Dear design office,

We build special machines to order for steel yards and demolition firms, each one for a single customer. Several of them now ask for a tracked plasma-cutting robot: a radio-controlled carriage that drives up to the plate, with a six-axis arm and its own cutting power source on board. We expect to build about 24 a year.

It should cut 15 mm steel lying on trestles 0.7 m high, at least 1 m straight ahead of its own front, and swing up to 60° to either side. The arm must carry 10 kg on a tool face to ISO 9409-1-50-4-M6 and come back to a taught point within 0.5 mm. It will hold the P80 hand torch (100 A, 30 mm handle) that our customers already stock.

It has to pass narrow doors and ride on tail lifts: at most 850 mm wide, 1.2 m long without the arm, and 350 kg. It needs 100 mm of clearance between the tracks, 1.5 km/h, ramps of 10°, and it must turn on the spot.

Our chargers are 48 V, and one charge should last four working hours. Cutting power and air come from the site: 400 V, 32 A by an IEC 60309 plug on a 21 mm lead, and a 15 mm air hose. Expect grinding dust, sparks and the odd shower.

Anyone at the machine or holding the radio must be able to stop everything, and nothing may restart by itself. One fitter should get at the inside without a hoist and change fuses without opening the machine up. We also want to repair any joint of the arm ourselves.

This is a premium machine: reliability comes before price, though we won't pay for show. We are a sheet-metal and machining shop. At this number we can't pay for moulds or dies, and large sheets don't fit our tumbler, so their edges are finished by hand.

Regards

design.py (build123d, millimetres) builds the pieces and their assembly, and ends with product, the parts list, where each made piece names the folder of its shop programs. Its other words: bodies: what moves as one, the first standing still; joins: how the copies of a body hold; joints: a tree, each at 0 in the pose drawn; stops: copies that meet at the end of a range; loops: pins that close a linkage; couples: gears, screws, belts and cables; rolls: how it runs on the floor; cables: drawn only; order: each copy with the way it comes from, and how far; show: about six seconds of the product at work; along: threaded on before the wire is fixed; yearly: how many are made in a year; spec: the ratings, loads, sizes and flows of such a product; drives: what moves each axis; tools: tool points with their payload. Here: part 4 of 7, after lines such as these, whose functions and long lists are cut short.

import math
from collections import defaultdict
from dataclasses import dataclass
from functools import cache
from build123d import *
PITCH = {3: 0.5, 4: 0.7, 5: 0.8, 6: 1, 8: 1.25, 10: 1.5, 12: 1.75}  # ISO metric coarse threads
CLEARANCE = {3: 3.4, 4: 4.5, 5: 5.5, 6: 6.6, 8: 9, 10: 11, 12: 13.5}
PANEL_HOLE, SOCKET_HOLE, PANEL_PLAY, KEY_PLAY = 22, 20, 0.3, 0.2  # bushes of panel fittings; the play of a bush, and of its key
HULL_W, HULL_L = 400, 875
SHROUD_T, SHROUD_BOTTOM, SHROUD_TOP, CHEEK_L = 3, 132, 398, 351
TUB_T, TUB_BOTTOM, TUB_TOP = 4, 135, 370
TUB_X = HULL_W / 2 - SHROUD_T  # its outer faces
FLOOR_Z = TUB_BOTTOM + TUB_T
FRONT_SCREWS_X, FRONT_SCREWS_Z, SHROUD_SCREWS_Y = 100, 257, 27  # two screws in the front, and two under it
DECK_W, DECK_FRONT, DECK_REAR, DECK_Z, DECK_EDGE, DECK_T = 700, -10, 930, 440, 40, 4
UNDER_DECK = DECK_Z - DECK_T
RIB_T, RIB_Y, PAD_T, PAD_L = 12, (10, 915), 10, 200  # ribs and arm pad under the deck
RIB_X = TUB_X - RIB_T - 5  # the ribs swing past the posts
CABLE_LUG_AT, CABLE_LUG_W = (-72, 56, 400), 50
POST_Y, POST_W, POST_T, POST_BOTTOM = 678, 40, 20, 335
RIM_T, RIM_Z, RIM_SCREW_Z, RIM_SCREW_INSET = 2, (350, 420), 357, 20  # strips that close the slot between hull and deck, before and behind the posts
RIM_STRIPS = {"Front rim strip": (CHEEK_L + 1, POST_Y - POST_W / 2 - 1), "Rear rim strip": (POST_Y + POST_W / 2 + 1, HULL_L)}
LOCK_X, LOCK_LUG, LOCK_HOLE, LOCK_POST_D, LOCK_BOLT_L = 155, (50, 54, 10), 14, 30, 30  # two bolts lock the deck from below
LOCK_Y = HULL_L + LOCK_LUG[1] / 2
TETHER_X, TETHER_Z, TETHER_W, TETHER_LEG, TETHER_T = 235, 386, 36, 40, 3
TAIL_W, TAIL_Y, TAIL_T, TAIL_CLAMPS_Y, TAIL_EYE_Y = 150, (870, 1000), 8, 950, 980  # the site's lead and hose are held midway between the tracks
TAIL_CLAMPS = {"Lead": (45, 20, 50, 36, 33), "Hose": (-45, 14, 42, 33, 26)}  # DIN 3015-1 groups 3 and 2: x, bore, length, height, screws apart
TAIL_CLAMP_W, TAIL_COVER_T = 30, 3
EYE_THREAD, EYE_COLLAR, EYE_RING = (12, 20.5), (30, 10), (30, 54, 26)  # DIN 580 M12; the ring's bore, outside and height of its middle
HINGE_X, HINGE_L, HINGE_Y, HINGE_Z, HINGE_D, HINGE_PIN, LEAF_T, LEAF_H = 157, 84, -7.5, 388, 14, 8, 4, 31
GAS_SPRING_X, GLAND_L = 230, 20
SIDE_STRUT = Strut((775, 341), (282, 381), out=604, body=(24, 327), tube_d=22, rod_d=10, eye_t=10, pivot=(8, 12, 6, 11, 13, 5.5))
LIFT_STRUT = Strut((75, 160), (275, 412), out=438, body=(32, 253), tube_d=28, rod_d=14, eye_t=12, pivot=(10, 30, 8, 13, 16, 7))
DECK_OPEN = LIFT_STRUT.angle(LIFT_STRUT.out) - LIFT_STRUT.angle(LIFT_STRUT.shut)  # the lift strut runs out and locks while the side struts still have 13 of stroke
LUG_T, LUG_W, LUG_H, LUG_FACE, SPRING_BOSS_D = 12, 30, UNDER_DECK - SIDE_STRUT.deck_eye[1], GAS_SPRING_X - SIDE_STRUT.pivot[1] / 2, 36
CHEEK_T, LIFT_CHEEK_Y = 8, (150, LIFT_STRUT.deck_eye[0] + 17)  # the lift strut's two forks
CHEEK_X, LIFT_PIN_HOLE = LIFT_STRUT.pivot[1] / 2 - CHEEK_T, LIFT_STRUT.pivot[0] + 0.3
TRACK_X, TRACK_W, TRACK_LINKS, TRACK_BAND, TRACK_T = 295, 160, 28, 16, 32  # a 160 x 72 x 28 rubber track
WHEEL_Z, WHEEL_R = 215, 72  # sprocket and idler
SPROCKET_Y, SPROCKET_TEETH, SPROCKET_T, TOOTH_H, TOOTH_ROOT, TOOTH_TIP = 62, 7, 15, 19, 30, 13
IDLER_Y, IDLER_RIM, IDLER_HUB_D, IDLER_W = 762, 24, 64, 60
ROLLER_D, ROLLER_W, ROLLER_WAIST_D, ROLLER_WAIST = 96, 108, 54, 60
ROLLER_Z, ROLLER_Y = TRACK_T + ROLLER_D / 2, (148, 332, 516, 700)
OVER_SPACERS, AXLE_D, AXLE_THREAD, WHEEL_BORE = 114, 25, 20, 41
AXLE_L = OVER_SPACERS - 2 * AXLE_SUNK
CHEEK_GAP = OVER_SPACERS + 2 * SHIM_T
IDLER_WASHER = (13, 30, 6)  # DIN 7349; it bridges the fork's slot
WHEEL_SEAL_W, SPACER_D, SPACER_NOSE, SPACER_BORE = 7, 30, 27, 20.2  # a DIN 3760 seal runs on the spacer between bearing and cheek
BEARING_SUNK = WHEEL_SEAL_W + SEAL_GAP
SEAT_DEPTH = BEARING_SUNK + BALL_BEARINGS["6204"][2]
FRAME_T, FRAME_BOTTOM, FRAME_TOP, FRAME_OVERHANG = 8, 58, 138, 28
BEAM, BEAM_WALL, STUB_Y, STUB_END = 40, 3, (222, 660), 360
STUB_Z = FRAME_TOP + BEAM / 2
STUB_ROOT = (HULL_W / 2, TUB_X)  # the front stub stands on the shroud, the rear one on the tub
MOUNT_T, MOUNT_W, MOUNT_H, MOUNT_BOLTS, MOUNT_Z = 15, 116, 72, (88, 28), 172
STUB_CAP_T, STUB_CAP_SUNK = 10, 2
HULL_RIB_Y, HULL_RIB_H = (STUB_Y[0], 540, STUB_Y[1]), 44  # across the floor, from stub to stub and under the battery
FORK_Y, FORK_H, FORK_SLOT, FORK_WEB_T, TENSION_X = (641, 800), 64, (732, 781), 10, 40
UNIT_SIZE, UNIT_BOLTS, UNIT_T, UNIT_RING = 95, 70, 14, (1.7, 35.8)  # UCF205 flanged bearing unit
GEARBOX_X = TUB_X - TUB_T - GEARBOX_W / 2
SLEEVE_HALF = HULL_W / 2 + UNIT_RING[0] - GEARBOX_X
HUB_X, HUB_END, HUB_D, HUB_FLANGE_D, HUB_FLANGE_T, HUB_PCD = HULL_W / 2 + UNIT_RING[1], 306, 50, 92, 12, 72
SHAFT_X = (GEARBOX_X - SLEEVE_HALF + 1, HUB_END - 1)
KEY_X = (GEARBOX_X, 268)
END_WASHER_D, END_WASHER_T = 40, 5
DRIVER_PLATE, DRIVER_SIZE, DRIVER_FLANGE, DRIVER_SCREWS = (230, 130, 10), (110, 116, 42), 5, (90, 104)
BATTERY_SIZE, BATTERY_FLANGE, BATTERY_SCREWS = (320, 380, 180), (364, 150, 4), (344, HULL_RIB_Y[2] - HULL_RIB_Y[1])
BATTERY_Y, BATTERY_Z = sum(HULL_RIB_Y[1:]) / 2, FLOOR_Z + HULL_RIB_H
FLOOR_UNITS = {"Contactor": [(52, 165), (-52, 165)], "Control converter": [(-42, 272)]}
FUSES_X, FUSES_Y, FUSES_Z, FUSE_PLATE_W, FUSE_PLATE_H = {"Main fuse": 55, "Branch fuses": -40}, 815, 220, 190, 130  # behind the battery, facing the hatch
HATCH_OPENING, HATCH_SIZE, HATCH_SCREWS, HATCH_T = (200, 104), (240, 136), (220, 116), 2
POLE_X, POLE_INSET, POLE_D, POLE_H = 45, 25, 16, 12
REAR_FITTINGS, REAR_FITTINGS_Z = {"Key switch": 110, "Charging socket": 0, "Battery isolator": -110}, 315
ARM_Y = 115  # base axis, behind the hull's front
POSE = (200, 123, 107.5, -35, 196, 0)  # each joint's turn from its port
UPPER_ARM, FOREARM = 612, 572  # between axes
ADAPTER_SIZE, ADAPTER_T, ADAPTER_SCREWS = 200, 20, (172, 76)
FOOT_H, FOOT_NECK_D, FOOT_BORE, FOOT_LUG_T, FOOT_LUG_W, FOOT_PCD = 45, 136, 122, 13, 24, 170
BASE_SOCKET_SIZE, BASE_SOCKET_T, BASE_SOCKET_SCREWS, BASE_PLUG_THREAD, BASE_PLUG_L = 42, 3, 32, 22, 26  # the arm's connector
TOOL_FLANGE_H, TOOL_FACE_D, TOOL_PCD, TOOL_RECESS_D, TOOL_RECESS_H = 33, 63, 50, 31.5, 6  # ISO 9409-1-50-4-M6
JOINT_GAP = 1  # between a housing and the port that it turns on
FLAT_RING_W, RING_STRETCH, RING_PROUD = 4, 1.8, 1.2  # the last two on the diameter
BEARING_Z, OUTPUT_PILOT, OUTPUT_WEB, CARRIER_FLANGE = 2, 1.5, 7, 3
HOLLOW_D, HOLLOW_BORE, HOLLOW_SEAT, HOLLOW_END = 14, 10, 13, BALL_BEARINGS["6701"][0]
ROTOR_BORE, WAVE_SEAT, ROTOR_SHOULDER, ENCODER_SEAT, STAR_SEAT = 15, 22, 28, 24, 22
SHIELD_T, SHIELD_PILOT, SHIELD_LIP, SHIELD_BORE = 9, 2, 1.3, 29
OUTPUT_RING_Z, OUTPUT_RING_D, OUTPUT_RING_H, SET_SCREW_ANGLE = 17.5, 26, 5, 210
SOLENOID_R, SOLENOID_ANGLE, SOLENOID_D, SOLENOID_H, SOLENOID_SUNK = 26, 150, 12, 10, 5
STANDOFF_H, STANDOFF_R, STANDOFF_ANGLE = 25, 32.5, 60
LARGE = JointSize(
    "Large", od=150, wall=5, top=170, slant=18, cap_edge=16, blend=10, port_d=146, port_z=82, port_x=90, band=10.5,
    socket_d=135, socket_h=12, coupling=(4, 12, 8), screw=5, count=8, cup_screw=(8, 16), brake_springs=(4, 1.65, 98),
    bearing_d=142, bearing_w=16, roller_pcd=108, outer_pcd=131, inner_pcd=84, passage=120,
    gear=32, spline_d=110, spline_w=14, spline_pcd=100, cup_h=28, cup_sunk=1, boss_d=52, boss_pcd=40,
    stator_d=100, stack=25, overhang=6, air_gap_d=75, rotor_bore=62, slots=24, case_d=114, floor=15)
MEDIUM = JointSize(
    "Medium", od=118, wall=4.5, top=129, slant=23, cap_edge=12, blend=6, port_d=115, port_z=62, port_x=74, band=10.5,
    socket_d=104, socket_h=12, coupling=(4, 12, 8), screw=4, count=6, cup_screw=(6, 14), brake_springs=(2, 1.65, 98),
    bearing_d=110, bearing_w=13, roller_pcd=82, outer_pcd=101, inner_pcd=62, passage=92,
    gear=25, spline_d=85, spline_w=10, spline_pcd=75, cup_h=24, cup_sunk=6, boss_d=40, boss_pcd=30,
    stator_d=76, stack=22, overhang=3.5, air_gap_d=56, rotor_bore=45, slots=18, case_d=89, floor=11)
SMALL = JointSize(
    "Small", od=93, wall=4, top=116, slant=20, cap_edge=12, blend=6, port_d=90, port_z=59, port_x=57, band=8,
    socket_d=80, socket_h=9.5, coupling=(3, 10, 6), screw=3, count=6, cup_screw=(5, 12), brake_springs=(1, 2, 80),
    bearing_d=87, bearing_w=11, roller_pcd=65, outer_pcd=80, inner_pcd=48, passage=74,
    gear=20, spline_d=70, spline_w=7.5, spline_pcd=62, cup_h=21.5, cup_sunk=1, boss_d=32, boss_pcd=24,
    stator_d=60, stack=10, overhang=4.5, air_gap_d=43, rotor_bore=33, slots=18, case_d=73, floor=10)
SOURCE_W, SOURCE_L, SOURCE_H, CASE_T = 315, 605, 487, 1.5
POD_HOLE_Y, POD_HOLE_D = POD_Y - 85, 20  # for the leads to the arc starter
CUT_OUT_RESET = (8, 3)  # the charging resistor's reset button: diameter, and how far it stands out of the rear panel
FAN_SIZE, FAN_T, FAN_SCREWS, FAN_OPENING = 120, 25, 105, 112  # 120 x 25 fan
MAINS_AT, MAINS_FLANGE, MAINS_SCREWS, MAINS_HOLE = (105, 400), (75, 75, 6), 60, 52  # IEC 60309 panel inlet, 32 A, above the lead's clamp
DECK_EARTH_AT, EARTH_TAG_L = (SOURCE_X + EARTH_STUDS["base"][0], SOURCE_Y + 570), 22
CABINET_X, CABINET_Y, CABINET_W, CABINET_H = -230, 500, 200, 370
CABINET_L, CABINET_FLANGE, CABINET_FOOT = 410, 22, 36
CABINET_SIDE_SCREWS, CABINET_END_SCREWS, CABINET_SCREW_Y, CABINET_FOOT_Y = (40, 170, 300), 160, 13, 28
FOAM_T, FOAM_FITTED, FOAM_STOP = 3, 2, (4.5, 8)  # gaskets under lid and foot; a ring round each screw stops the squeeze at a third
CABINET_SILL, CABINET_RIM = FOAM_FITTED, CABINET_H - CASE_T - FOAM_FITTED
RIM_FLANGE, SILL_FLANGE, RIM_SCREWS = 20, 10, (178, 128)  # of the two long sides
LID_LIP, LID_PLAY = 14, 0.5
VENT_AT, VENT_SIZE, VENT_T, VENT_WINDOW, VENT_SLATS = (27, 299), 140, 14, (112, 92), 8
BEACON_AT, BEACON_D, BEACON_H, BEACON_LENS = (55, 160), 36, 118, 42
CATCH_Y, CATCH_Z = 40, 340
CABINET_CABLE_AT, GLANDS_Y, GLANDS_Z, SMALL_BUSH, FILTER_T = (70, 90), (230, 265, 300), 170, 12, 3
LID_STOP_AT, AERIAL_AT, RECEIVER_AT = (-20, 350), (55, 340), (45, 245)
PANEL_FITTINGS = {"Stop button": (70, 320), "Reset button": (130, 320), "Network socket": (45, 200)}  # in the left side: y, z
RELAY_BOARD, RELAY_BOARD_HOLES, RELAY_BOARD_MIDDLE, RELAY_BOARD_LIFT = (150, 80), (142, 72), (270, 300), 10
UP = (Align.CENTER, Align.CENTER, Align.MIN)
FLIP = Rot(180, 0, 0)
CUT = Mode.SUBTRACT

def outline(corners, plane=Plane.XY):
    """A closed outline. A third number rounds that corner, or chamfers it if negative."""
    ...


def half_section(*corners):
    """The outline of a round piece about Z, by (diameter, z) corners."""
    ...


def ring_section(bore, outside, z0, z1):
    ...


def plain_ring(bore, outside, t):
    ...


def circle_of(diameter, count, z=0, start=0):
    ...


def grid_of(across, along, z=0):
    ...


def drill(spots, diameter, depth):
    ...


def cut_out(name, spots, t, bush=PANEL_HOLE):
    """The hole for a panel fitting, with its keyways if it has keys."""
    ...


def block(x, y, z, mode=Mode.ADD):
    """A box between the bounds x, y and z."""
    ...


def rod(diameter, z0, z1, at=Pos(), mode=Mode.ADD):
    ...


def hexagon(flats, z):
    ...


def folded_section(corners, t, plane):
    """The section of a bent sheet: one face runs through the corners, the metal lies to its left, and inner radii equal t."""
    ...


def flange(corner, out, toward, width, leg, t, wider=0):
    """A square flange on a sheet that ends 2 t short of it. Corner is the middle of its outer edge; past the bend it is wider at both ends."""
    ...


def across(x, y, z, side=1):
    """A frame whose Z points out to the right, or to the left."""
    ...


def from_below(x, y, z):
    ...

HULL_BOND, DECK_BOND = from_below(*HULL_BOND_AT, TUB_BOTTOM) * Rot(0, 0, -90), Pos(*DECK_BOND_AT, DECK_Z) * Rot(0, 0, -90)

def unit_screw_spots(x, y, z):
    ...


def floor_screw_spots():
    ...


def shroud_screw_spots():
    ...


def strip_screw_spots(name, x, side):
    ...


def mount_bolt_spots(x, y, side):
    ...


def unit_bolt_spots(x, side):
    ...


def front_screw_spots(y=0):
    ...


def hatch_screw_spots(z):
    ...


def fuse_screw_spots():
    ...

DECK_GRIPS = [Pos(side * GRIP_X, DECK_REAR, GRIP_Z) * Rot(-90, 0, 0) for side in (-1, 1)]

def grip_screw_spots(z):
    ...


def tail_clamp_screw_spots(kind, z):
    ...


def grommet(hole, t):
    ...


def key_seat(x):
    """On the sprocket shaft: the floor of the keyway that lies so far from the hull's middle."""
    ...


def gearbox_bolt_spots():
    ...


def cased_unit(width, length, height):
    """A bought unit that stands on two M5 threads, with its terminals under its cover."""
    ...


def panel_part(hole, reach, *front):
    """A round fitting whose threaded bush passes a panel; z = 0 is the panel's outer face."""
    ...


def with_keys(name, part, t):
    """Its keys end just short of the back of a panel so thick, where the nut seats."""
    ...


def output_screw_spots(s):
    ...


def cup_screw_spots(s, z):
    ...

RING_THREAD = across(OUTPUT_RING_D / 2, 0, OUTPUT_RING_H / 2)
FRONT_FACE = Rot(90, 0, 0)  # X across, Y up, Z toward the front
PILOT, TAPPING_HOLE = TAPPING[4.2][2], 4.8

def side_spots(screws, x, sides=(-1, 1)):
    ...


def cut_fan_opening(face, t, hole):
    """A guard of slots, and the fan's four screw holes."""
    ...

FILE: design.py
@cache
def make_coupling_coil():
    return cased_unit(50, 70, 70)


@cache
def make_mains_contactor():
    return cased_unit(60, 80, 70)


@cache
def make_charging_resistor():
    """Holds the surge into the empty link to 9 A. Its cut-out is reset through the rear panel."""
    d, out = CUT_OUT_RESET
    with BuildPart() as resistor:
        add(cased_unit(60, 80, 30))
        rod(d, -CASE_T - out, 0)
    return resistor.part


@cache
def make_bypass_contactor():
    return cased_unit(45, 64, 70)


@cache
def make_pilot_relay():
    return cased_unit(44, 60, 50)


@cache
def make_pilot_resistor():
    return cased_unit(100, 54, 30)


@cache
def make_control_card():
    with BuildPart() as card:
        block((-12, 12), (-55, 55), (0, 14))
        block((10, 12), (-55, 55), (14, 250))
        with Locations(*[(2, y, z) for y in (-28, 28) for z in (70, 130, 190)]):
            Box(16, 30, 24)
        drill(unit_screw_spots(0, 0, 0), 5, 10)
    return card.part


@cache
def make_arc_starter():
    return cased_unit(50, 120, 34)


@cache
def make_pod_grommet():
    return grommet(POD_HOLE_D, CASE_T)


@cache
def make_mains_inlet():
    with BuildPart() as inlet:
        add(panel_part(MAINS_HOLE - 2, 22, (64, 0), (64, 52), (58, 52), (58, 14), (0, 14)))
        Box(*MAINS_FLANGE, align=UP)
        drill(grid_of(MAINS_SCREWS, MAINS_SCREWS, MAINS_FLANGE[2]), CLEARANCE[5], MAINS_FLANGE[2])
    return inlet.part


@cache
def make_earth_bar():
    return cased_unit(14, 66, 14)


@cache
def make_earth_tag():
    with BuildPart() as tag:
        rod(9.5, 0, 1)
        block((0, 10), (-2.5, 2.5), (0, 1))
        rod(5.6, 8.3, EARTH_TAG_L, Pos(0, 0, 2.8) * Rot(0, 90, 0))
        rod(5.3, 0, 1, mode=CUT)
    return tag.part


@cache
def make_mains_switch():
    return with_keys("Mains switch", panel_part(PANEL_HOLE, 50, (64, 0), (64, 8, 3), (34, 8), (30, 30, 3), (0, 30)), CASE_T)


@cache
def make_air_inlet():
    with BuildPart() as inlet:
        add(panel_part(PANEL_HOLE, 20, (27, 0), (27, 8), (14, 8), (14, 24), (0, 24)))
        Hole(3.5)
    return inlet.part


# ---------------------------------------------------------------- control cabinet
CABINET_INNER, CABINET_END_Y = CABINET_W / 2 - CASE_T, (CABINET_SCREW_Y, CABINET_L - CABINET_SCREW_Y)
VENT_FACE = FRONT_FACE * Pos(*VENT_AT)


def cabinet_side_spots(x, ys, sides=(-1, 1)):
    return side_spots([(y, z) for y in ys for z in CABINET_SIDE_SCREWS], x, sides)


def cabinet_lid_spots(z, ys):
    return [Pos(side * CABINET_END_SCREWS / 2, y, z) for side in (-1, 1) for y in ys]


def rim_screw_spots(z, sides=(-1, 1)):
    return [Pos(side * RIM_SCREWS[0] / 2, (CABINET_L + k * RIM_SCREWS[1]) / 2, z) for side in sides for k in (-1, 1)]


def all_lid_spots(z):
    return cabinet_lid_spots(z, CABINET_END_Y) + rim_screw_spots(z)


@cache
def make_cabinet_end():
    t, low, top = CASE_T, CABINET_SILL, CABINET_RIM
    with BuildPart() as panel:
        extrude(folded_section([(CABINET_FLANGE, top), (0, top), (0, low), (CABINET_FOOT, low)], t, Plane.YZ), CABINET_INNER - 2 * t, both=True)
        for side in (-1, 1):
            block((side * (CABINET_W / 2 - SILL_FLANGE - 0.5), side * CABINET_INNER), (CABINET_FLANGE, CABINET_FOOT), (low, low + t), CUT)
            flange((side * CABINET_INNER, 0, (low + top) / 2), (side, 0, 0), (0, 1, 0), top - low - 4 * t, CABINET_FLANGE, t, 2 * t)
        cut_fan_opening(VENT_FACE, t, TAPPING_HOLE)
        drill(cabinet_side_spots(CABINET_INNER, [CABINET_SCREW_Y]) + cabinet_lid_spots(top, [CABINET_SCREW_Y]), PILOT, t)
        drill(cabinet_lid_spots(low + t, [CABINET_FOOT_Y]), CLEARANCE[4], t)
    return panel.part


def cabinet_wall(side):
    """A long side. Its two flanges lie level with those of the ends, so each gasket has a flat seat all round."""
    t, x, start = CASE_T, side * CABINET_W / 2, CABINET_FLANGE + 0.5
    sheet = (x - side * t, x)
    block(sheet, (0, CABINET_L), (CABINET_SILL, CABINET_RIM))
    for z, up, leg in ((CABINET_RIM, 1, RIM_FLANGE), (CABINET_SILL, -1, SILL_FLANGE)):
        block(sheet, (start - t, CABINET_L - start + t), (z - up * 3 * t, z), CUT)
        flange((x, CABINET_L / 2, z), (0, 0, up), (-side, 0, 0), CABINET_L - 2 * start, leg, t)
    drill(cabinet_side_spots(CABINET_W / 2, CABINET_END_Y, [side]), TAPPING_HOLE, t)
    drill(rim_screw_spots(CABINET_RIM, [side]), PILOT, t)


@cache
def make_cabinet_side():
    with BuildPart() as sheet:
        cabinet_wall(1)
        drill([across(CABINET_W / 2, CATCH_Y, CATCH_Z)], PILOT, CASE_T)
        cut_out("Cable gland", [across(CABINET_W / 2, y, GLANDS_Z) for y in GLANDS_Y], CASE_T, SMALL_BUSH)
    return sheet.part


@cache
def make_cabinet_panel():
    """The outer side, with the controls and the stop relay board."""
    with BuildPart() as sheet:
        cabinet_wall(-1)
        for name, at in PANEL_FITTINGS.items():
            cut_out(name, [across(CABINET_W / 2, *at, -1)], CASE_T)
        drill([Pos(-CABINET_INNER, *RELAY_BOARD_MIDDLE) * Location(Plane.YZ) * spot for spot in grid_of(*RELAY_BOARD_HOLES)], CLEARANCE[3], CASE_T)
    return sheet.part


def receiver_screw_spots(z):
    return [spot * FLIP for spot in unit_screw_spots(*RECEIVER_AT, z)]


@cache
def make_cabinet_lid():
    """Its long edges are turned down over the sides; its ends lie flush behind the vent frames."""
    t, half = CASE_T, CABINET_W / 2 + LID_PLAY + CASE_T
    with BuildPart() as lid:
        extrude(folded_section([(half, -LID_LIP), (half, 0), (-half, 0), (-half, -LID_LIP)], t, Plane.XZ), CABINET_L, dir=(0, 1, 0))
        drill(all_lid_spots(0), TAPPING_HOLE, t)
        cut_out("Beacon stem", [Pos(*BEACON_AT)], t)
        cut_out("Stop button", [Pos(*LID_STOP_AT)], t)
        cut_out("Aerial", [Pos(*AERIAL_AT)], t, SMALL_BUSH)
        drill(receiver_screw_spots(0), CLEARANCE[5], t)
    return lid.part


def cabinet_gasket(side_flange, end_flange, screws):
    """A frame of closed-cell EPDM foam, as thick as it is before it is squeezed."""
    with BuildPart() as gasket:
        with BuildSketch():
            with Locations((0, CABINET_L / 2)):
                RectangleRounded(CABINET_W - 2, CABINET_L, 1)
                RectangleRounded(CABINET_W - 2 * side_flange, CABINET_L - 2 * end_flange, 3, mode=CUT)
        extrude(amount=FOAM_T)
        drill(screws, FOAM_STOP[1] + 0.5, FOAM_T)
    return gasket.part


@cache
def make_lid_gasket():
    return cabinet_gasket(RIM_FLANGE, CABINET_FLANGE, all_lid_spots(FOAM_T))


@cache
def make_foot_gasket():
    return cabinet_gasket(SILL_FLANGE, CABINET_FOOT, cabinet_lid_spots(FOAM_T, (CABINET_FOOT_Y, CABINET_L - CABINET_FOOT_Y)))


@cache
def make_stop_ring():
    return plain_ring(*FOAM_STOP, FOAM_FITTED)


@cache
def make_vent_frame():
    width, height = VENT_WINDOW
    with BuildPart() as frame:
        with BuildSketch():
            RectangleRounded(VENT_SIZE, VENT_SIZE, 4)
        extrude(amount=VENT_T)
        chamfer(frame.edges().group_by(Axis.Z)[-1], 2)
        Box(width, height, VENT_T, align=UP, mode=CUT)
        for k in range(VENT_SLATS):
            y = height / 2 - k * height / VENT_SLATS - 1
            extrude(outline([(y, FILTER_T), (y - 2.5, FILTER_T), (y - 9.5, VENT_T - 1), (y - 7, VENT_T - 1)], Plane.YZ), width / 2, both=True)
        drill([spot * FLIP for spot in grid_of(FAN_SCREWS, FAN_SCREWS)], PILOT + 0.3, VENT_T - 2)
    return frame.part


@cache
def make_filter_mat():
    with BuildPart() as mat:
        Box(*VENT_WINDOW, FILTER_T, align=UP)
    return mat.part


@cache
def make_reset_button():
    return panel_part(PANEL_HOLE, 40, (30, 0), (30, 11, 1), (23, 11), (23, 9), (0, 9))


@cache
def make_network_socket():
    return panel_part(PANEL_HOLE, 30, (29, 0), (29, 4), (26, 4), (26, 16, 2), (0, 16))


@cache
def make_aerial():
    return panel_part(SMALL_BUSH, 14, (24, 0), (20, 14), (10, 18), (7, 150, 2), (0, 150))


@cache
def make_cable_gland():
    with BuildPart() as gland:
        add(panel_part(SMALL_BUSH, 10, (14, 0), (14, 20, 3), (0, 20)))
        extrude(hexagon(15, 0), 4)
        extrude(hexagon(15, 7), 8)
        Hole(2)
    return gland.part


@cache
def make_lid_catch():
    """Screwed to the side's face, and hooked over the lid."""
    over, lip = CABINET_H - CATCH_Z, LID_PLAY + CASE_T + 0.2
    under = over - LID_LIP - 0.5
    with BuildPart() as catch:
        extrude(outline([(-8, 0), (under, 0), (under, lip), (over, lip), (over, -22), (over + 9, -22, 3), (over + 9, 7, 3), (10, 7), (8, 2), (-8, 2)], Plane.YZ), 18, both=True)
        drill([Pos(0, 0, 2)], TAPPING_HOLE, 2)
    return catch.part


@cache
def make_beacon_stem():
    return panel_part(PANEL_HOLE, 14, (BEACON_D, 0), (BEACON_D, BEACON_H), (0, BEACON_H))


@cache
def make_beacon_lens():
    with BuildPart() as lens:
        revolve(half_section((0, BEACON_H), (BEACON_D, BEACON_H), (BEACON_D, BEACON_H + BEACON_LENS, 3), (0, BEACON_H + BEACON_LENS)), Axis.Z)
        revolve(Pos(0, 0, BEACON_H + BEACON_LENS) * ring_section(BEACON_D - 1.2, BEACON_D + 1, -7, -6), Axis.Z, mode=CUT)  # seam under its top cap
    return lens.part


@cache
def make_arm_controller():
    return cased_unit(64, 280, 230)


@cache
def make_arm_supply():
    return cased_unit(50, 190, 130)


# ---------------------------------------------------------------- where each copy goes, what holds it, and in which order
places, bodies, pieces = defaultdict(list), defaultdict(list, frame=[]), {}
joins, joints, stops, loops, couples, drives, road_rollers, cables, order = ([] for _ in range(9))
ALUMINIUM, STEEL, SHEET = "aluminium 6061-T6", "mild steel S235", "steel DC01"
BLACK, ORANGE = "#1b1c1e paint", "#f0a03c paint"
STANDARDS = {"Cap screw": "ISO4762", "Button screw": "ISO7380", "Sunk screw": "ISO10642", "Hexagon bolt": "ISO4017"}


def made(name, material, finish, **more):
    pieces[name] = {"folder": name.lower().replace(" ", "_"), "material": material, "finish": finish, **more}


def bought(name, sold_as, material, finish, grams, **more):
    pieces[name] = {"bought": sold_as, "material": material, "finish": finish, "grams": grams, **more}


def threads(spots, size, depth, male=False):
    """The threads of a bought unit, each down from its spot."""
    return [{"male": male, "d": size, "pitch": PITCH.get(size, 1.5), "from": point(spot), "to": point(spot, 0, 0, -depth)} for spot in spots]


def point(frame, x=0, y=0, z=0):
    return [round(v, 3) for v in (frame * Pos(x, y, z)).position]


def way(frame, x=0, y=0, z=1):
    return [round(v, 6) for v in ((frame * Pos(x, y, z)).position - frame.position).normalized()]


def put(name, body, *spots):
    copies = [f"{name}-{len(places[name]) + k + 1}" for k in range(len(spots))]
    places[name] += spots
    bodies[body] += copies
    return copies


def bring(steps, copies, side=None, travel=0, **how):
    """One step of assembly: the first thing on a bench, or something that comes from a side."""
    steps.append({"put": copies, **({"from": side, "travel": travel} if side else {}), **how})


def fit(steps, name, body, spot, side=None, travel=0, join=None, **how):
    copy = put(name, body, spot)[0]
    bring(steps, [copy], side, travel, **how)
    if join:
        joins.append([copy, *join])
    return copy


def fit_group(steps, name, group, side=None, travel=0, **how):
    steps.append({"group": name, "steps": group})
    bring(steps, ["@" + name], side, travel, **how)


def screw(steps, kind, size, length, body, spots, travel=None, then=None):
    """Screws, each along the Z of its spot; those that are parallel go in one step. Cap screws are class 12.9, and all in tapped holes get thread locker."""
    name = f"{kind} M{size}x{length}" if kind in STANDARDS else f"Tapping screw {size}x{length}"
    pieces[name] = {"bought": f"{STANDARDS[kind]} M{size}x{length}" if kind in STANDARDS else f"TAPPING {size}x{length}", "finish": "zinc steel"}
    parallel = defaultdict(list)
    for copy, spot in zip(put(name, body, *spots), spots):
        parallel[tuple(way(spot))].append(copy)
    for side, copies in parallel.items():
        if then:  # the rest of the way out of a tight place
            bring(steps, copies, path=[[(length + 2) * v for v in side], *then])
        else:
            bring(steps, copies, list(side), travel or length + 5)


def fit_bearing(steps, number, spot, inner, outer, side, travel):
    """A ball bearing; inner and outer are each ring's body and the piece that it is pressed to, unless it slides."""
    copies = []
    for ring, (body, seat) in (("inner", inner), ("outer", outer)):
        copies += put(f"Bearing {number} {ring} ring", body, spot)
        if seat:
            joins.append([copies[-1], seat, "press"])
    bring(steps, copies, side, travel)
    return copies[-1]


def joint(name, on, moves, frame, kind="hinge", **more):
    joints.append({"name": name, "type": kind, "on": on, "moves": moves, "at": point(frame), "axis": way(frame), **more})


def corners(body, frame, *points):
    return [(body, (frame * Pos(*at)).position) for at in points]


def cable(d, finish, path, drape=False):
    """A cable along a path of (body, corner). Its bends have four diameters' radius, or all the room there is if it is draped."""
    spots = [spot for _, spot in path]
    ways = [(b - a).normalized() for a, b in zip(spots, spots[1:])]
    turns = [0] + [math.tan(math.radians(a.get_angle(b)) / 2) for a, b in zip(ways, ways[1:])] + [0]
    room = [(b - a).length / (s + t + 1e-9) for a, b, s, t in zip(spots, spots[1:], turns, turns[1:])]
    stations = [(path[0][0], spots[0], ways[0])]
    for k, (body, spot) in enumerate(path[1:-1]):
        reach = turns[k + 1] * min(room[k], room[k + 1], math.inf if drape else 4 * d)
        stations += [(body, spot - ways[k] * reach, ways[k]), (body, spot + ways[k + 1] * reach, ways[k + 1])]
    stations.append((path[-1][0], spots[-1], ways[-1]))
    kept = [a for a, b in zip(stations, stations[1:]) if (b[1] - a[1]).length > 0.5] + stations[-1:]
    cables.append({"d": d, "finish": finish, "through": [[body, [round(v, 3) for v in spot], [round(v, 4) for v in along]] for body, spot, along in kept]})


# ---------------------------------------------------------------- the chassis, put together
SIDE_VIEW = Location(Plane.YZ)  # X rearward, Y up, Z to the right
ABOVE, BELOW, AHEAD, BEHIND = [0, 0, 1], [0, 0, -1], [0, -1, 0], [0, 1, 0]
HULL_REAR = Pos(0, HULL_L) * Rot(90, 180, 0)
FUSE_FACE = HULL_REAR * Pos(0, 0, FUSES_Y - HULL_L)
UNIT_THREADS = threads(unit_screw_spots(0, 0, 0), 5, 10)

for part in ("Hull tub", "Front shroud", "Rear plate", "Hull rib", "Deck post", "Deck", "Deck rib", "Arm pad", "Spring lug", "Spring boss", "Cable lug",
             "Lock lug", "Lock post", "Keel plate", "Lift cheek", "Tether bracket", "Tail plate", "Shroud lug", "Fuse plate",
             "Frame plate", "Front stub", "Rear stub", "Frame beam", "Frame mount", "Stub cap", "Idler fork", "Tension plate", "Road roller", "Idler"):
    made(part, STEEL, BLACK)
for part in ("Roller axle", "Idler axle", "Sprocket shaft"):
    made(part, "steel C45", "bright steel")
for part in ("Sprocket", "Sprocket hub"):
    made(part, "steel C45", "blackened steel")
for part in ("Roller spacer", "Idler spacer"):
    made(part, "stainless steel 420", "stainless steel")
for part in ("Fuse hatch", *RIM_STRIPS):
    made(part, SHEET, BLACK)
made("Driver plate", ALUMINIUM, "aluminium")
made("Stop relay board", "FR4", "green")
bought("Lower hinge leaf", "weld-on hinge leaf 84 long, two knuckles", "steel", BLACK, 110)
bought("Upper hinge leaf", "weld-on hinge leaf 84 long, one knuckle", "steel", BLACK, 125)
bought("Hinge pin", "headed and knurled hinge pin 8 x 84", "steel", BLACK, 36)
GAS_SPRING = "gas strut 10/22, 150 N, 604 between its eyes, 250 of stroke"
bought("Gas spring tube", GAS_SPRING, STEEL, "black paint", 240)
bought("Gas spring rod", GAS_SPRING, "steel C35", "chrome", 205)
LIFT_SPRING = "gas strut 14/28 with end lock, 1600 N, 438 between its eyes, 150 of stroke"
bought("Lift strut tube", LIFT_SPRING, STEEL, "black paint", 390)
bought("Lift strut rod", LIFT_SPRING, "steel C35", "chrome", 290)
bought("Shoulder screw", "shoulder screw 8 x 12, M6, ISO 7379, 12.9", "alloy steel 12.9", "blackened steel", 11.9, threads=threads([Pos()], 6, 11, male=True))
bought("Lift strut pin", "shoulder screw 10 x 30, M8, ISO 7379, 12.9", "alloy steel 12.9", "blackened steel", 34, threads=threads([Pos()], 8, 13, male=True))
bought("Lock bolt", "hex flange bolt M10 x 30, class 8.8, zinc plated, DIN 6921", "steel, class 8.8", "zinc steel", 32.6, threads=threads([Pos(0, 0, -3)], 10, LOCK_BOLT_L - 3, male=True))
bought("Deck handle", "bow handle 12, with two M6 threads 100 apart", "steel", "black paint", 140, threads=threads(grip_screw_spots(0), 6, 12))
bought("Eye bolt", "eye bolt DIN580 M12, 340 kg, steel C15E, zinc-plated", "forged steel C15E", "zinc steel", 163, threads=threads([Pos()], *EYE_THREAD, male=True))
for kind, group, grams in (("Lead", 3, (17, 33)), ("Hose", 2, (14, 28))):
    bought(f"{kind} clamp", f"half of a ribbed clamp body DIN 3015-1, group {group}, bore {TAIL_CLAMPS[kind][1]}", "PA6", "black plastic", grams[0])
    bought(f"{kind} clamp cover", f"cover plate DIN 3015-1, group {group}", "steel", "zinc steel", grams[1])
bought("Slot nut", "low T-slot nut M12 for a slot of 14", "steel", "blackened steel", 34, threads=threads([Pos(0, 0, 8)], 12, 14))
bought("Idler washer", "heavy washer DIN 7349, 13 x 30 x 6, 200 HV", "steel", "blackened steel", 27)
bought("Axle shim", "shim washer 12.2 x 26 x 0.5", "stainless steel", "stainless steel", 1.6)
pieces["Washer M10"] = {"bought": "ISO7089 M10"}
for part, grams in (("Bearing 6204 inner ring", 32), ("Bearing 6204 outer ring", 74)):
    bought(part, "sealed deep-groove ball bearing 6204 2RS C4, 20 x 47 x 14", "bearing steel", "bright steel", grams)  # wide clearance, as both its rings are pressed
bought("Wheel seal", "rotary shaft seal 30 x 47 x 7, type AS, nbr", "rubber NBR", "black rubber", 15.8)
bought("Rubber track", "endless rubber track 160 x 72 x 28 with steel cords", "rubber NR", "#2a2a2b rubber", 11500)
bought("Shaft key", "parallel key DIN 6885 A 8 x 7 x 40", "steel", "bright steel", 17)
bought("End washer", "shaft end washer 40 x 9 x 5", "steel", "zinc steel", 47)
TRACK_MOTOR = "brushless gear motor 48 V 750 W with worm stage 50 to 1, hollow output 25, Hall sensors and holding brake"
bought("Track gearmotor", TRACK_MOTOR, "aluminium and steel", "dark grey paint", 7800, threads=threads(gearbox_bolt_spots(), 10, 18))
bought("Gearmotor output", TRACK_MOTOR, "steel and bronze", "bright steel", 1200)
bought("Bearing unit housing", "four-bolt flanged ball bearing UCF205", "cast iron", "black paint", 680)
bought("Bearing unit ring", "four-bolt flanged ball bearing UCF205", "bearing steel", "bright steel", 120)
bought("Track driver", "two-channel brushless motor controller 48 V, 2 x 40 A, with brake outputs", "aluminium", "black anodised aluminium", 650)
bought("Battery", "LiFePO4 battery 48 V 60 Ah, 100 A, with protection board and thermistor", "steel case", "dark grey paint", 30000)
bought("Pole boot", "insulating boot for a battery pole of 16", "rubber EPDM", "black rubber", 5)
bought("Contactor", "sealed DC contactor 100 A with mirror contact and terminal cover, coil 24 V 2 W", "plastic and copper", "black plastic", 430, threads=UNIT_THREADS)
bought("Main fuse", "bolt-down fuse 80 A 58 V in its covered holder", "plastic and copper", "black plastic", 110, threads=UNIT_THREADS)
bought("Branch fuses", "covered three-way fuse block 58 V with minus bar and fuses of 40 A, 20 A and 5 A", "plastic and copper", "black plastic", 240, threads=UNIT_THREADS)
bought("Control converter", "DC converter 48 V to 24 V, 5 A, short-circuit proof, with remote switch input", "aluminium", "aluminium", 290, threads=UNIT_THREADS)
bought("Radio receiver", "industrial radio control receiver 24 V 3 W with two stop contacts, CAN output and aerial socket", "plastic", "dark grey plastic", 180, threads=UNIT_THREADS)
bought("Short standoff", f"brass board pillar M3, {RELAY_BOARD_LIFT} long, with stud", "brass", "brass", 2.3,
       threads=threads([Pos()], 3, 6, male=True) + threads([Pos(0, 0, RELAY_BOARD_LIFT)], 3, 6))


def panel_fitting(name, sold_as, material, finish, grams, bush=PANEL_HOLE):
    bought(name, sold_as, material, finish, grams, threads=threads([Pos()], bush, 10, male=True))


panel_fitting("Stop button", "mushroom stop button 22 mm, latching, two NC contacts 24 V 2 A", "plastic", "red plastic", 60)
panel_fitting("Battery isolator", "lockable battery isolator with a keyed bush of 22, 60 V 100 A", "plastic and copper", "black plastic", 110)
panel_fitting("Key switch", "key switch 22 mm, 60 V 5 A", "plastic and zinc", "black plastic", 70)
panel_fitting("Charging socket", "two-pole charging socket 22 mm with cap, 60 V 20 A", "plastic and brass", "black plastic", 40)


def fit_panel_nut(steps, d, spot, body="deck"):
    """Against a panel whose face is the spot's z = 0."""
    bought(f"Panel nut M{d}", f"thin panel nut M{d}, fine pitch", "brass", "nickel", round(d * 0.35, 1), threads=threads([Pos()], d, 4))
    fit(steps, f"Panel nut M{d}", body, spot, way(spot, z=-1), 55)


def fit_in_panel(steps, name, spot, t, bush=PANEL_HOLE, body="deck"):
    copy = fit(steps, name, body, spot, way(spot), 55)
    fit_panel_nut(steps, bush, spot * Pos(0, 0, -t), body)
    return copy


def fit_nuts(steps, d, spots, body="deck", travel=14, then=None):
    pieces[f"Nut M{d}"] = {"bought": f"ISO10511 M{d}" if d <= 8 else f"ISO4032 M{d}"}
    nuts, side = put(f"Nut M{d}", body, *spots), way(spots[0])
    if then:
        bring(steps, nuts, path=[[travel * v for v in side], *then])
    else:
        bring(steps, nuts, side, travel)


def fit_earth_stud(steps, spot, t=CASE_T, body="deck", both_sides=False):
    """Through a sheet that is left bare there, with the tag and a lock nut inside."""
    inner = spot * Pos(0, 0, -t) * FLIP
    if both_sides:
        fit(steps, "Earth tag", body, spot, way(spot), 10)
    screw(steps, "Button screw", 5, 12 if t == CASE_T else 16, body, [spot * Pos(0, 0, 1 if both_sides else 0)])
    fit(steps, "Earth tag", body, inner, way(inner), 15)
    fit_nuts(steps, 5, [inner * Pos(0, 0, 1)], body)


def upright(x, t, side, y=0, z=0):
    """The place of a plate that is drawn in side view, with its inner face at x on that side."""
    return Pos(x if side > 0 else -x - t, y, z) * SIDE_VIEW


def weld(steps, name, spot, to, side, travel=30, body="frame"):
    copy = fit(steps, name, body, spot, side, travel)
    joins.extend([copy, other, "weld"] for other in to)
    return copy


def hinge_spot(side):
    return across(side * HINGE_X, HINGE_Y, HINGE_Z)


def build_hull(steps):
    tub = fit(steps, "Hull tub", "frame", Pos())
    shroud = weld(steps, "Front shroud", Pos(), [tub], AHEAD, CHEEK_L + 10)
    rear = weld(steps, "Rear plate", HULL_REAR * Pos(0, 0, -TUB_T), [tub], BEHIND)
    ribs = [weld(steps, "Hull rib", Pos(0, y + RIB_T / 2, FLOOR_Z) * Rot(90, 0, 0), [tub], ABOVE, 270) for y in HULL_RIB_Y]
    weld(steps, "Fuse plate", FUSE_FACE, [tub], ABOVE, 270)
    for spot in shroud_screw_spots():
        weld(steps, "Shroud lug", spot * FLIP * Pos(0, 0, TUB_T), [shroud], ABOVE, 270)
    screw(steps, "Button screw", 8, 12, "frame", shroud_screw_spots())
    for side in (1, -1):
        weld(steps, "Keel plate", upright(CHEEK_X, CHEEK_T, side), [tub, shroud, ribs[0]], ABOVE, 270)
        weld(steps, "Lock lug", Pos(side * LOCK_X, LOCK_Y, TUB_TOP - LOCK_LUG[2]), [rear], BEHIND)
        weld(steps, "Deck post", upright(TUB_X, POST_T, side, POST_Y), [tub], [side, 0, 0])
        weld(steps, "Spring boss", across(TUB_X, *SIDE_STRUT.hull_eye, side), [tub], [side, 0, 0])
        weld(steps, "Lower hinge leaf", hinge_spot(side), [shroud], AHEAD)


def build_track_frame(side):
    steps, out, inward = [], [side, 0, 0], [-side, 0, 0]
    cheeks = (TRACK_X - CHEEK_GAP / 2 - FRAME_T, TRACK_X + CHEEK_GAP / 2)
    beam = fit(steps, "Frame beam", "frame", Pos(side * (STUB_END - BEAM / 2), STUB_Y[0] + BEAM / 2, STUB_Z) * Rot(-90, 0, 0))
    stubs = []
    for name, root, y, toward in zip(("Front stub", "Rear stub"), STUB_ROOT, STUB_Y, (AHEAD, BEHIND)):
        stubs.append(weld(steps, name, across(root + MOUNT_T, y, STUB_Z, side), [beam], toward))
        weld(steps, "Frame mount", upright(root, MOUNT_T, side, y, MOUNT_Z), stubs[-1:], inward)
        weld(steps, "Stub cap", across(STUB_END, y, STUB_Z, side), stubs[-1:], out)
    for x in cheeks:
        weld(steps, "Frame plate", upright(x, FRAME_T, side), stubs, BELOW)
    forks = [weld(steps, "Idler fork", upright(x, FRAME_T, side), stubs[1:], ABOVE) for x in cheeks]
    weld(steps, "Tension plate", Pos(side * TRACK_X, FORK_Y[0] + 4 + FORK_WEB_T) * Rot(90, 0, 0), forks + stubs[1:], ABOVE, 70)
    plugs = [across(STUB_END + STUB_CAP_T, y, STUB_Z, side) for y in STUB_Y]  # two threads for lifting eyes
    bring(steps, put("Washer M10", "frame", *plugs), out, 10)
    screw(steps, "Hexagon bolt", 10, 12, "frame", [spot * Pos(0, 0, 2) for spot in plugs])
    return steps

def fit_wheel(steps, name, kind, width, body, side, y, z, toward):
    """A roller or idler on its two bearings, its seals and its axle, bolted between the frame's cheeks."""
    group, at = [], across(TRACK_X, y, z, side)
    wheel, pin = fit(group, name, body, at), put(f"{kind} axle", "frame", at)[0]
    fit_bearing(group, "6204", at * Pos(0, 0, BEARING_SUNK - width / 2), ("frame", pin), (body, wheel), way(at, z=-1), 30)
    bring(group, [pin], way(at), AXLE_L + 10)
    fit_bearing(group, "6204", at * Pos(0, 0, width / 2 - SEAT_DEPTH), ("frame", pin), (body, wheel), way(at), 55)
    for end in (at, at * FLIP):
        fit(group, f"{kind} spacer", "frame", end * Pos(0, 0, width / 2 - BEARING_SUNK), way(end), 40)
        fit(group, "Wheel seal", body, end * Pos(0, 0, width / 2 - WHEEL_SEAL_W), way(end), 40, join=(wheel, "press"))
    fit_group(steps, body, group, toward, 120)
    bring(steps, put("Axle shim", "frame", *[end * Pos(0, 0, OVER_SPACERS / 2) for end in (at, at * FLIP)]), toward, 60)
    outer, inner = (end * Pos(0, 0, CHEEK_GAP / 2 + FRAME_T) for end in (at, at * FLIP))
    if kind == "Idler":
        fit(steps, "Slot nut", "frame", inner, way(inner), 10)
        fit(steps, "Idler washer", "frame", outer, way(outer), 10)
        screw(steps, "Hexagon bolt", 12, 150, "frame", [outer * Pos(0, 0, IDLER_WASHER[2])])
    else:
        screw(steps, "Hexagon bolt", 12, 25, "frame", [outer, inner])
    joint(body, "frame", body, across(side * TRACK_X, y, z))
    return wheel


def build_running_gear(steps, hand, side):
    out, turning = [side, 0, 0], f"{hand} sprocket"
    on_shaft = lambda x: across(x, SPROCKET_Y, WHEEL_Z, side)
    frame = build_track_frame(side)
    wheels = {f"{hand} roller {k + 1}": fit_wheel(frame, "Road roller", "Roller", ROLLER_W, f"{hand} roller {k + 1}", side, y, ROLLER_Z, BELOW) for k, y in enumerate(ROLLER_Y)}
    road_rollers.extend([name, wheel] for name, wheel in wheels.items())
    wheels[f"{hand} idler"] = fit_wheel(frame, "Idler", "Idler", IDLER_W, f"{hand} idler", side, IDLER_Y, WHEEL_Z, BEHIND)
    tip = IDLER_Y - SPACER_D / 2
    tension = lambda y: [Pos(side * TRACK_X + k * TENSION_X, y, WHEEL_Z) * Rot(90, 0, 0) for k in (-1, 1)]
    fit_nuts(frame, 10, tension(FORK_Y[0] + 4), "frame")
    screw(frame, "Hexagon bolt", 10, 130, "frame", tension(tip - 130))
    fit_group(steps, f"{hand} track frame", frame, out, 60)
    for y, length in zip(STUB_Y, (20, 16)):
        screw(steps, "Hexagon bolt", 10, length, "frame", [spot * FLIP for spot in mount_bolt_spots(TUB_X - TUB_T, y, side)])

    motor = put("Track gearmotor", "frame", Pos(side * GEARBOX_X, SPROCKET_Y, WHEEL_Z)) + put("Gearmotor output", turning, on_shaft(GEARBOX_X))
    bring(steps, motor, path=[[-side * 20, 0, 0], [0, 0, 260]])
    shaft, shaft_at = [], on_shaft(SHAFT_X[0])
    fit(shaft, "Sprocket shaft", turning, shaft_at)
    fit(shaft, "Shaft key", turning, shaft_at * key_seat(KEY_X[0]), way(shaft_at, 1, 0, 0), 10)
    fit_group(steps, f"{hand} sprocket shaft", shaft, out, 300)
    bring(steps, put("Bearing unit housing", "frame", on_shaft(HULL_W / 2)) + put("Bearing unit ring", turning, on_shaft(HULL_W / 2)), out, 120)
    screw(steps, "Hexagon bolt", 10, 35, "frame", unit_bolt_spots(HULL_W / 2 + UNIT_T, side))
    fit(steps, "Shaft key", turning, shaft_at * key_seat(KEY_X[1]), way(shaft_at, 1, 0, 0), 10)
    hub = []
    fit(hub, "Sprocket hub", turning, on_shaft(HUB_X))
    sprocket = fit(hub, "Sprocket", turning, on_shaft(TRACK_X - SPROCKET_T / 2), out, 30)
    screw(hub, "Hexagon bolt", 10, 25, turning, [on_shaft(TRACK_X + SPROCKET_T / 2) * spot for spot in circle_of(HUB_PCD, 4, 0, 45)])
    fit_group(steps, turning, hub, out, 90)
    for end in (on_shaft(HUB_END), on_shaft(GEARBOX_X - SLEEVE_HALF) * FLIP):
        fit(steps, "End washer", turning, end, way(end), 10)
        screw(steps, "Hexagon bolt", 8, 20, turning, [end * Pos(0, 0, END_WASHER_T)])
    track = fit(steps, "Rubber track", "frame", Pos(side * TRACK_X, 0), in_place="opened")
    joint(f"{hand} track", "frame", turning, across(side * TRACK_X, SPROCKET_Y, WHEEL_Z))
    couples.extend({"follows": name, "drive": f"{hand} track", "between": [wheel, sprocket], "belt": track} for name, wheel in wheels.items())
    drives.append({"joint": f"{hand} track", "by": motor, "rated": 85, "peak": 150, "speed": 360, "brake": True})


DRIVER_AT = Pos(0, SHROUD_T + DRIVER_PLATE[2], FRONT_SCREWS_Z) * Rot(-90, 0, 0)
POLE_Y, POLE_Z = BATTERY_Y + BATTERY_SIZE[1] / 2 - POLE_INSET, BATTERY_Z + BATTERY_SIZE[2] + POLE_H


def build_hull_electrics(steps):
    driver = []
    fit_earth_stud(steps, HULL_BOND, TUB_T, "frame")
    fit(driver, "Driver plate", "frame", DRIVER_AT * Pos(0, 0, -DRIVER_PLATE[2]))
    fit(driver, "Track driver", "frame", DRIVER_AT, BEHIND, 20)
    screw(driver, "Cap screw", 4, 12, "frame", [DRIVER_AT * spot for spot in grid_of(*DRIVER_SCREWS, DRIVER_FLANGE)], 50)
    fit_group(steps, "track driver", driver, ABOVE, 230)
    screw(steps, "Button screw", 8, 12, "frame", front_screw_spots())
    for name, x in REAR_FITTINGS.items():
        fit_in_panel(steps, name, HULL_REAR * Pos(x, REAR_FITTINGS_Z), TUB_T, body="frame")
    for name, spots in FLOOR_UNITS.items():
        bring(steps, put(name, "frame", *[Pos(x, y, FLOOR_Z) for x, y in spots]), ABOVE, 270)
    screw(steps, "Cap screw", 5, 12, "frame", floor_screw_spots())
    for name, x in FUSES_X.items():
        fit(steps, name, "frame", FUSE_FACE * Pos(-x, FUSES_Z), BEHIND, 70)
    screw(steps, "Cap screw", 5, 12, "frame", [FUSE_FACE * spot for spot in fuse_screw_spots()])
    fit(steps, "Fuse hatch", "frame", HULL_REAR, BEHIND, 20)
    screw(steps, "Button screw", 4, 8, "frame", [HULL_REAR * spot for spot in hatch_screw_spots(HATCH_T)])
    fit(steps, "Battery", "frame", Pos(0, BATTERY_Y, BATTERY_Z), ABOVE, 310)
    screw(steps, "Cap screw", 6, 14, "frame", [Pos(0, BATTERY_Y, BATTERY_Z) * spot for spot in grid_of(*BATTERY_SCREWS, BATTERY_FLANGE[2])], 220)
    for side in (1, -1):
        fit(steps, "Pole boot", "frame", Pos(side * POLE_X, POLE_Y, POLE_Z - POLE_H), ABOVE, 20, join=("Battery-1", "press"))


CABLE_LUG = Pos(*CABLE_LUG_AT) * Rot(90, 0, 0)
TETHER = Pos(TETHER_X, DECK_REAR - DECK_T, TETHER_Z)


def fit_tail(steps, deck):
    """The site's lead and hose pull on the eye; the clamps keep what is left of the pull from inlet and coupling."""
    top = Pos(0, 0, DECK_Z + TAIL_T)
    weld(steps, "Tail plate", Pos(0, 0, DECK_Z), [deck], ABOVE, 20, "deck")
    fit(steps, "Eye bolt", "deck", top * Pos(0, TAIL_EYE_Y) * Rot(0, 0, 90), ABOVE, 25)
    fit_nuts(steps, 12, [from_below(0, TAIL_EYE_Y, DECK_Z)])
    for kind, (x, _, _, height, _) in TAIL_CLAMPS.items():
        middle = top * Pos(x, TAIL_CLAMPS_Y, height / 2)
        for half in (middle, middle * FLIP):
            fit(steps, f"{kind} clamp", "deck", half, ABOVE, 20)
        fit(steps, f"{kind} clamp cover", "deck", middle * Pos(0, 0, height / 2), ABOVE, 20)
        screw(steps, "Cap screw", 6, 45, "deck", [middle * spot for spot in tail_clamp_screw_spots(kind, height / 2 + TAIL_COVER_T)])


def build_deck():
    steps = []
    deck = fit(steps, "Deck", "deck", Pos())
    under = lambda name, spot, to: weld(steps, name, spot, to, BELOW, 50, "deck")
    ribs = [under("Deck rib", upright(RIB_X, RIB_T, side), [deck]) for side in (1, -1)]
    pad = under("Arm pad", Pos(0, ARM_Y, UNDER_DECK - PAD_T), [deck] + ribs)
    under("Cable lug", CABLE_LUG, [pad])
    under("Tether bracket", TETHER, [deck])
    for side in (1, -1):
        under("Spring lug", upright(LUG_FACE - LUG_T, LUG_T, side, *SIDE_STRUT.deck_eye), [deck])
        under("Lift cheek", upright(CHEEK_X, CHEEK_T, side), [deck, pad])
        under("Lock post", Pos(side * LOCK_X, LOCK_Y, TUB_TOP), [deck])
        under("Upper hinge leaf", hinge_spot(side), [deck])
    fit_tail(steps, deck)
    bring(steps, put("Deck handle", "deck", *DECK_GRIPS), BEHIND, 20)
    screw(steps, "Cap screw", 6, 14, "deck", [grip * spot for grip in DECK_GRIPS for spot in grip_screw_spots(-DECK_T)])
    screw(steps, "Hexagon bolt", 8, 16, "deck", [TETHER * from_below(0, -TETHER_LEG / 2, 0)])
    fit_nuts(steps, 8, [TETHER * Pos(0, -TETHER_LEG / 2, TETHER_T)], then=[[0, -TETHER_LEG, 0], [0, 0, -60]])
    return steps


def strut_frame(x, start, end, side=1):
    """At one eye, with X toward the other and Z out to that side."""
    return Location(Plane((x, *start), x_dir=(0, end[0] - start[0], end[1] - start[1]), z_dir=(side, 0, 0)))


def fit_lift_strut(steps):
    """Rod down. Run out, its end lock holds the deck open."""
    s = LIFT_STRUT
    at = strut_frame(0, s.deck_eye, s.hull_eye)
    bring(steps, put("Lift strut tube", "lift tube", at) + put("Lift strut rod", "lift rod", at), ABOVE, 260)
    joint("lift strut swing", "frame", "lift rod", across(0, *s.hull_eye), range=[0, 25])
    joint("lift strut stroke", "lift rod", "lift tube", at * Rot(0, -90, 0), "slide", range=[0, s.out - s.shut])
    loops.append({"between": ["lift tube", "deck"], "at": point(at), "axis": [1, 0, 0]})


def pin_lift_strut(steps, body, eye, way_out):
    nut = across(LIFT_STRUT.pivot[1] / 2, *eye, -1)
    fit(steps, "Lift strut pin", body, nut * FLIP, path=[[45, 0, 0], *way_out(1)])
    fit_nuts(steps, 8, [nut], body, then=way_out(-1))


def hang_deck(steps, deck):
    """With its two bolts out and the arm raised, one person tips it forward by its handles; the lift strut carries it all the way."""
    fit_lift_strut(steps)
    pin_lift_strut(steps, "frame", LIFT_STRUT.hull_eye, lambda side: [[0, 0, 260]])
    fit_group(steps, "deck", deck, ABOVE, 100)
    pin_lift_strut(steps, "deck", LIFT_STRUT.deck_eye, lambda side: [[0, 0, -27], [0, 110, 0], [side * DECK_W / 2, 0, 0]])
    s, bolt_out, hands = SIDE_STRUT, 360 * (LOCK_BOLT_L + 2) / PITCH[10], (("right", 1), ("left", -1))
    after = {"right deck bolt": bolt_out, "left deck bolt": bolt_out, "shoulder": 55}
    joint("deck", "frame", "deck", across(0, HINGE_Y, HINGE_Z), range=[0, DECK_OPEN], after=after, holds_by=["Lift strut tube-1", "Lift strut rod-1"])
    stops.append({"joint": "deck", "at": 0, "between": ["Deck-1", "Deck post-1"]})
    stops.append({"joint": "deck", "at": DECK_OPEN, "between": ["Lift strut rod-1", "Lift strut tube-1"]})
    for k, (hand, side) in enumerate(hands):
        out, tube, plunger = [side, 0, 0], f"{hand} spring tube", f"{hand} spring rod"
        fit(steps, "Hinge pin", "frame", across(HINGE_X, HINGE_Y, HINGE_Z, side), out, HINGE_L + 5, join=(f"Lower hinge leaf-{k + 1}", "press"))
        for name in RIM_STRIPS:  # after the lift strut's pins, which pass the slot, and before the side strut
            fit(steps, name, "frame", upright(TUB_X, RIM_T, side), path=[[side * 35, 0, 0], [0, 0, -25], [side * DECK_W / 2, 0, 0]])
            screw(steps, "Button screw", 4, 8, "frame", strip_screw_spots(name, TUB_X + RIM_T, side))
        strut = strut_frame(side * GAS_SPRING_X, s.hull_eye, s.deck_eye, side)
        bring(steps, put("Gas spring tube", tube, strut) + put("Gas spring rod", plunger, strut), out, 40)
        for body, x in (("frame", 0), ("deck", s.shut)):
            fit(steps, "Shoulder screw", body, strut * Pos(x, 0, -s.pivot[1] / 2), out, 30)
        joint(f"{hand} spring swing", "frame", tube, across(side * GAS_SPRING_X, *s.hull_eye), range=[-20, 0])
        joint(f"{hand} spring stroke", tube, plunger, strut * Rot(0, 90, 0), "slide", range=[0, s.out - s.shut])
        loops.append({"between": [plunger, "deck"], "at": point(strut, s.shut), "axis": [1, 0, 0]})
    for hand, side in hands:
        bolt = from_below(side * LOCK_X, LOCK_Y, TUB_TOP - LOCK_LUG[2])
        fit(steps, "Lock bolt", f"{hand} deck bolt", bolt, BELOW, LOCK_BOLT_L + 5)
        joint(f"{hand} deck bolt", "deck", f"{hand} deck bolt", bolt, "screw", pitch=PITCH[10], range=[0, bolt_out], comes_out=True)


# ---------------------------------------------------------------- the arm's frames
# A joint's output frame lies on the port that takes its flange; its housing frame is turned from that by the joint's angle.
ADAPTER_AT = Pos(0, ARM_Y, DECK_Z)
OUTPUT_1 = ADAPTER_AT * Pos(0, 0, ADAPTER_T + FOOT_H)
HOUSING_1 = OUTPUT_1 * Rot(0, 0, POSE[0])
OUTPUT_2 = HOUSING_1 * LARGE.port
HOUSING_2 = OUTPUT_2 * Rot(0, 0, POSE[1])
HOUSING_3 = HOUSING_2 * Pos(UPPER_ARM, 0, LARGE.port_z - MEDIUM.port_z) * Rot(0, 0, 180)
OUTPUT_3 = HOUSING_3 * Rot(0, 0, POSE[2])
ELBOW = OUTPUT_3 * FLIP
HOUSING_4 = ELBOW * Pos(FOREARM, 0, MEDIUM.port_z - SMALL.port_z) * Rot(0, 0, 180)
OUTPUT_4 = HOUSING_4 * Rot(0, 0, POSE[3])
HOUSING_5 = OUTPUT_4 * SMALL.port.inverse()
OUTPUT_5 = HOUSING_5 * Rot(0, 0, POSE[4])
HOUSING_6 = OUTPUT_5 * SMALL.port.inverse()
OUTPUT_6 = HOUSING_6 * Rot(0, 0, POSE[5])
TOOL = OUTPUT_6 * Pos(0, 0, -TOOL_FLANGE_H) * FLIP
MODULES = ((LARGE, HOUSING_1, "shoulder link"), (LARGE, HOUSING_2, "upper arm"), (MEDIUM, HOUSING_3, "upper arm"),
           (SMALL, HOUSING_4, "forearm"), (SMALL, HOUSING_5, "first wrist link"), (SMALL, HOUSING_6, "second wrist link"))
GEAR_RATIO = 100
# Motor torque, rated and peak torque at the joint at 70% efficiency, and grams of the bought parts. The gears bear a mean of 281, 140 and 64 N m,
# and 647, 284 and 147 for a moment. The brakes' two linings, with a friction of 0.35 at 14.8 mm, slip at 404, 202 and 83 N m at the joint.
RATINGS = {
    LARGE: dict(motor=4, rated=280, peak=330, spline=445, cup=178, wave=267, outer=740, inner=1310, stator=760, rotor=270),
    MEDIUM: dict(motor=1.85, rated=129, peak=150, spline=210, cup=84, wave=126, outer=370, inner=640, stator=380, rotor=150),
    SMALL: dict(motor=0.5, rated=35, peak=54, spline=125, cup=50, wave=84, outer=200, inner=335, stator=138, rotor=54),
}

for size, rating in RATINGS.items():
    made(f"{size.name} housing", "aluminium A356", "#8b8c8e paint")  # all housings are heat treated to T6 before they are machined
    made(f"{size.name} cap", "PA12", "#a5d2de paint")
    made(f"{size.name} cap gasket", "rubber NBR", "black rubber")
    for part in ("gear carrier", "motor case", "end shield") + ("output flange",) * (size is not MEDIUM):
        made(f"{size.name} {part}", ALUMINIUM, "aluminium")
    made(f"{size.name} rotor shaft", "steel C45", "bright steel")
    made(f"{size.name} hollow shaft", "stainless steel 304", "stainless steel")
    gear = f"strain wave reducer, high-torque cup component set {size.gear} with hollow wave generator, bore {WAVE_SEAT} H7 with a flat, {GEAR_RATIO} to 1"
    bought(f"{size.name} circular spline", gear, "cast iron", "grey steel", rating["spline"])
    bought(f"{size.name} flexspline", gear, "alloy steel", "bright steel", rating["cup"])
    bought(f"{size.name} wave generator", gear, "bearing steel", "bright steel", rating["wave"])
    bearing = f"sealed crossed roller bearing for strain wave size {size.gear}, {size.bearing_d} x {size.bearing_w}"
    tapped = threads(cup_screw_spots(size, size.cup_z), size.cup_screw[0], size.cup_thread)
    tapped += threads([spot * Pos(0, 0, -OUTPUT_WEB) for spot in output_screw_spots(size)], size.screw, 2.4 * size.screw)
    bought(f"{size.name} output bearing outer ring", bearing, "bearing steel", "ground steel", rating["outer"])
    bought(f"{size.name} output bearing inner ring", bearing, "bearing steel", "ground steel", rating["inner"], threads=tapped)
    motor = f"frameless torque motor {size.stator_d} x {size.stack}, 48 V, {rating['motor']} N m"
    bought(f"{size.name} stator", motor, "laminated silicon steel and copper", "copper", rating["stator"])
    bought(f"{size.name} rotor", motor, "steel ring with neodymium magnets", "nickel", rating["rotor"])
    bought(f"{size.name} wear ring", f"split PTFE guide ring {size.band_d}", "PTFE", "#9a9b9c plastic", 5, flexible=True)
    bought(f"{size.name} flat ring", f"flat dust ring {size.band_d} x {FLAT_RING_W + JOINT_GAP}", "rubber NBR", "black rubber", 3)
    bought(f"{size.name} link ring", f"flat dust ring {size.band_d} x {FLAT_RING_W}", "rubber NBR", "black rubber", 3)
    spring = "wave spring washer 31.5 x 22.5 x 0.35, 3.4 high when free, {} as fitted, {} N".format(*size.brake_springs[1:])
    bought(f"{size.name} brake spring", spring, "spring steel", "bright steel", 1.05, flexible=True)
made("Elbow housing", "aluminium A356", "#8b8c8e paint")
for part in ("Star wheel", "Brake washer"):
    made(part, "stainless steel 304", "stainless steel")
made("Joint board", "FR4", "green")
for part in ("Shoulder flare", "Elbow collar", "Forearm cone", "Wrist collar", "Upper arm tube", "Forearm tube", "Arm foot", "Adapter plate", "Tool flange"):
    made(part, ALUMINIUM, "#d9dbdd anodised aluminium")
bought("Brake lining", "dry friction washer 36 x 22.2 x 1, friction 0.35", "phenolic friction material", "#5a4a3a plastic", 1.2)
bought("Shaft seal", "radial lip seal 12 x 16 x 3", "rubber NBR", "black rubber", 0.4)
for part, grams in (("Bearing 6805 inner ring", 8), ("Bearing 6805 outer ring", 14)):
    bought(part, "sealed thin-section ball bearing 6805 2RS C3, 25 x 37 x 7", "bearing steel", "bright steel", grams)
for part, grams in (("Bearing 6701 inner ring", 1.1), ("Bearing 6701 outer ring", 2.1)):
    bought(part, "sealed thin-section ball bearing 6701 2RS, 12 x 18 x 4", "bearing steel", "bright steel", grams)
bought("Gear circlip", "external circlip DIN 471 22 x 1.2", "spring steel", "blackened steel", 1.6, flexible=True)
bought("Wave washer", "wave spring washer for a bearing seat of 37, 36.6 x 33 x 0.5, 3.8 high when free, 50 N", "spring steel", "bright steel", 0.8, flexible=True)
SOLENOID = "tubular brake solenoid 48 V 3 W with sprung pin, stroke 3"
bought("Brake solenoid", SOLENOID, "steel", "zinc steel", 7.5, threads=threads([Pos(0, 0, -SOLENOID_SUNK)], 3, SHIELD_T - SOLENOID_SUNK, male=True))
bought("Brake pin", SOLENOID, "steel", "bright steel", 1.4)
bought("Lead bush", "slit oval cable bush for a slot of 17 x 8", "silicone", "black rubber", 0.9)
bought("Base socket", "circular flange socket, two poles of 45 A and three for data, 60 V", "aluminium and plastic", "nickel", 28,
       threads=threads([from_below(0, 0, -ADAPTER_T)], BASE_PLUG_THREAD, 14))
bought("Base plug", "screw-locking circular plug, two poles of 45 A and three for data, 60 V", "aluminium and plastic", "nickel", 42,
       threads=threads([FLIP], BASE_PLUG_THREAD, 12, male=True))
bought("Motor encoder ring", "magnetic ring 36, bore 24, 32 pole pairs", "steel and ferrite", "dark grey plastic", 15)
bought("Motor encoder reader", "magnetic encoder read head 3.3 V, 16384 steps", "plastic", "black plastic", 1.2)
bought("Output encoder ring", "absolute magnetic ring 26 on a hub with bore 12 and a set screw thread", "steel and ferrite", "dark grey plastic", 13,
       threads=threads([RING_THREAD], 3, (OUTPUT_RING_D - HOLLOW_END) / 2))
bought("Output encoder reader", "absolute encoder read head 3.3 V, 19 bit", "plastic", "black plastic", 0.5)
bought("Standoff", f"brass board pillar M3, {STANDOFF_H} long, with stud", "brass", "brass", 5.6,
       threads=threads([Pos()], 3, 6, male=True) + threads([Pos(0, 0, STANDOFF_H)], 3, 6))
bought("Tool socket", "circular panel socket M8, 8 pins", "brass", "nickel", 5, threads=threads([Pos()], 8, 8, male=True))
pieces["Set screw M3x6"] = {"bought": "ISO4026 M3x6"}
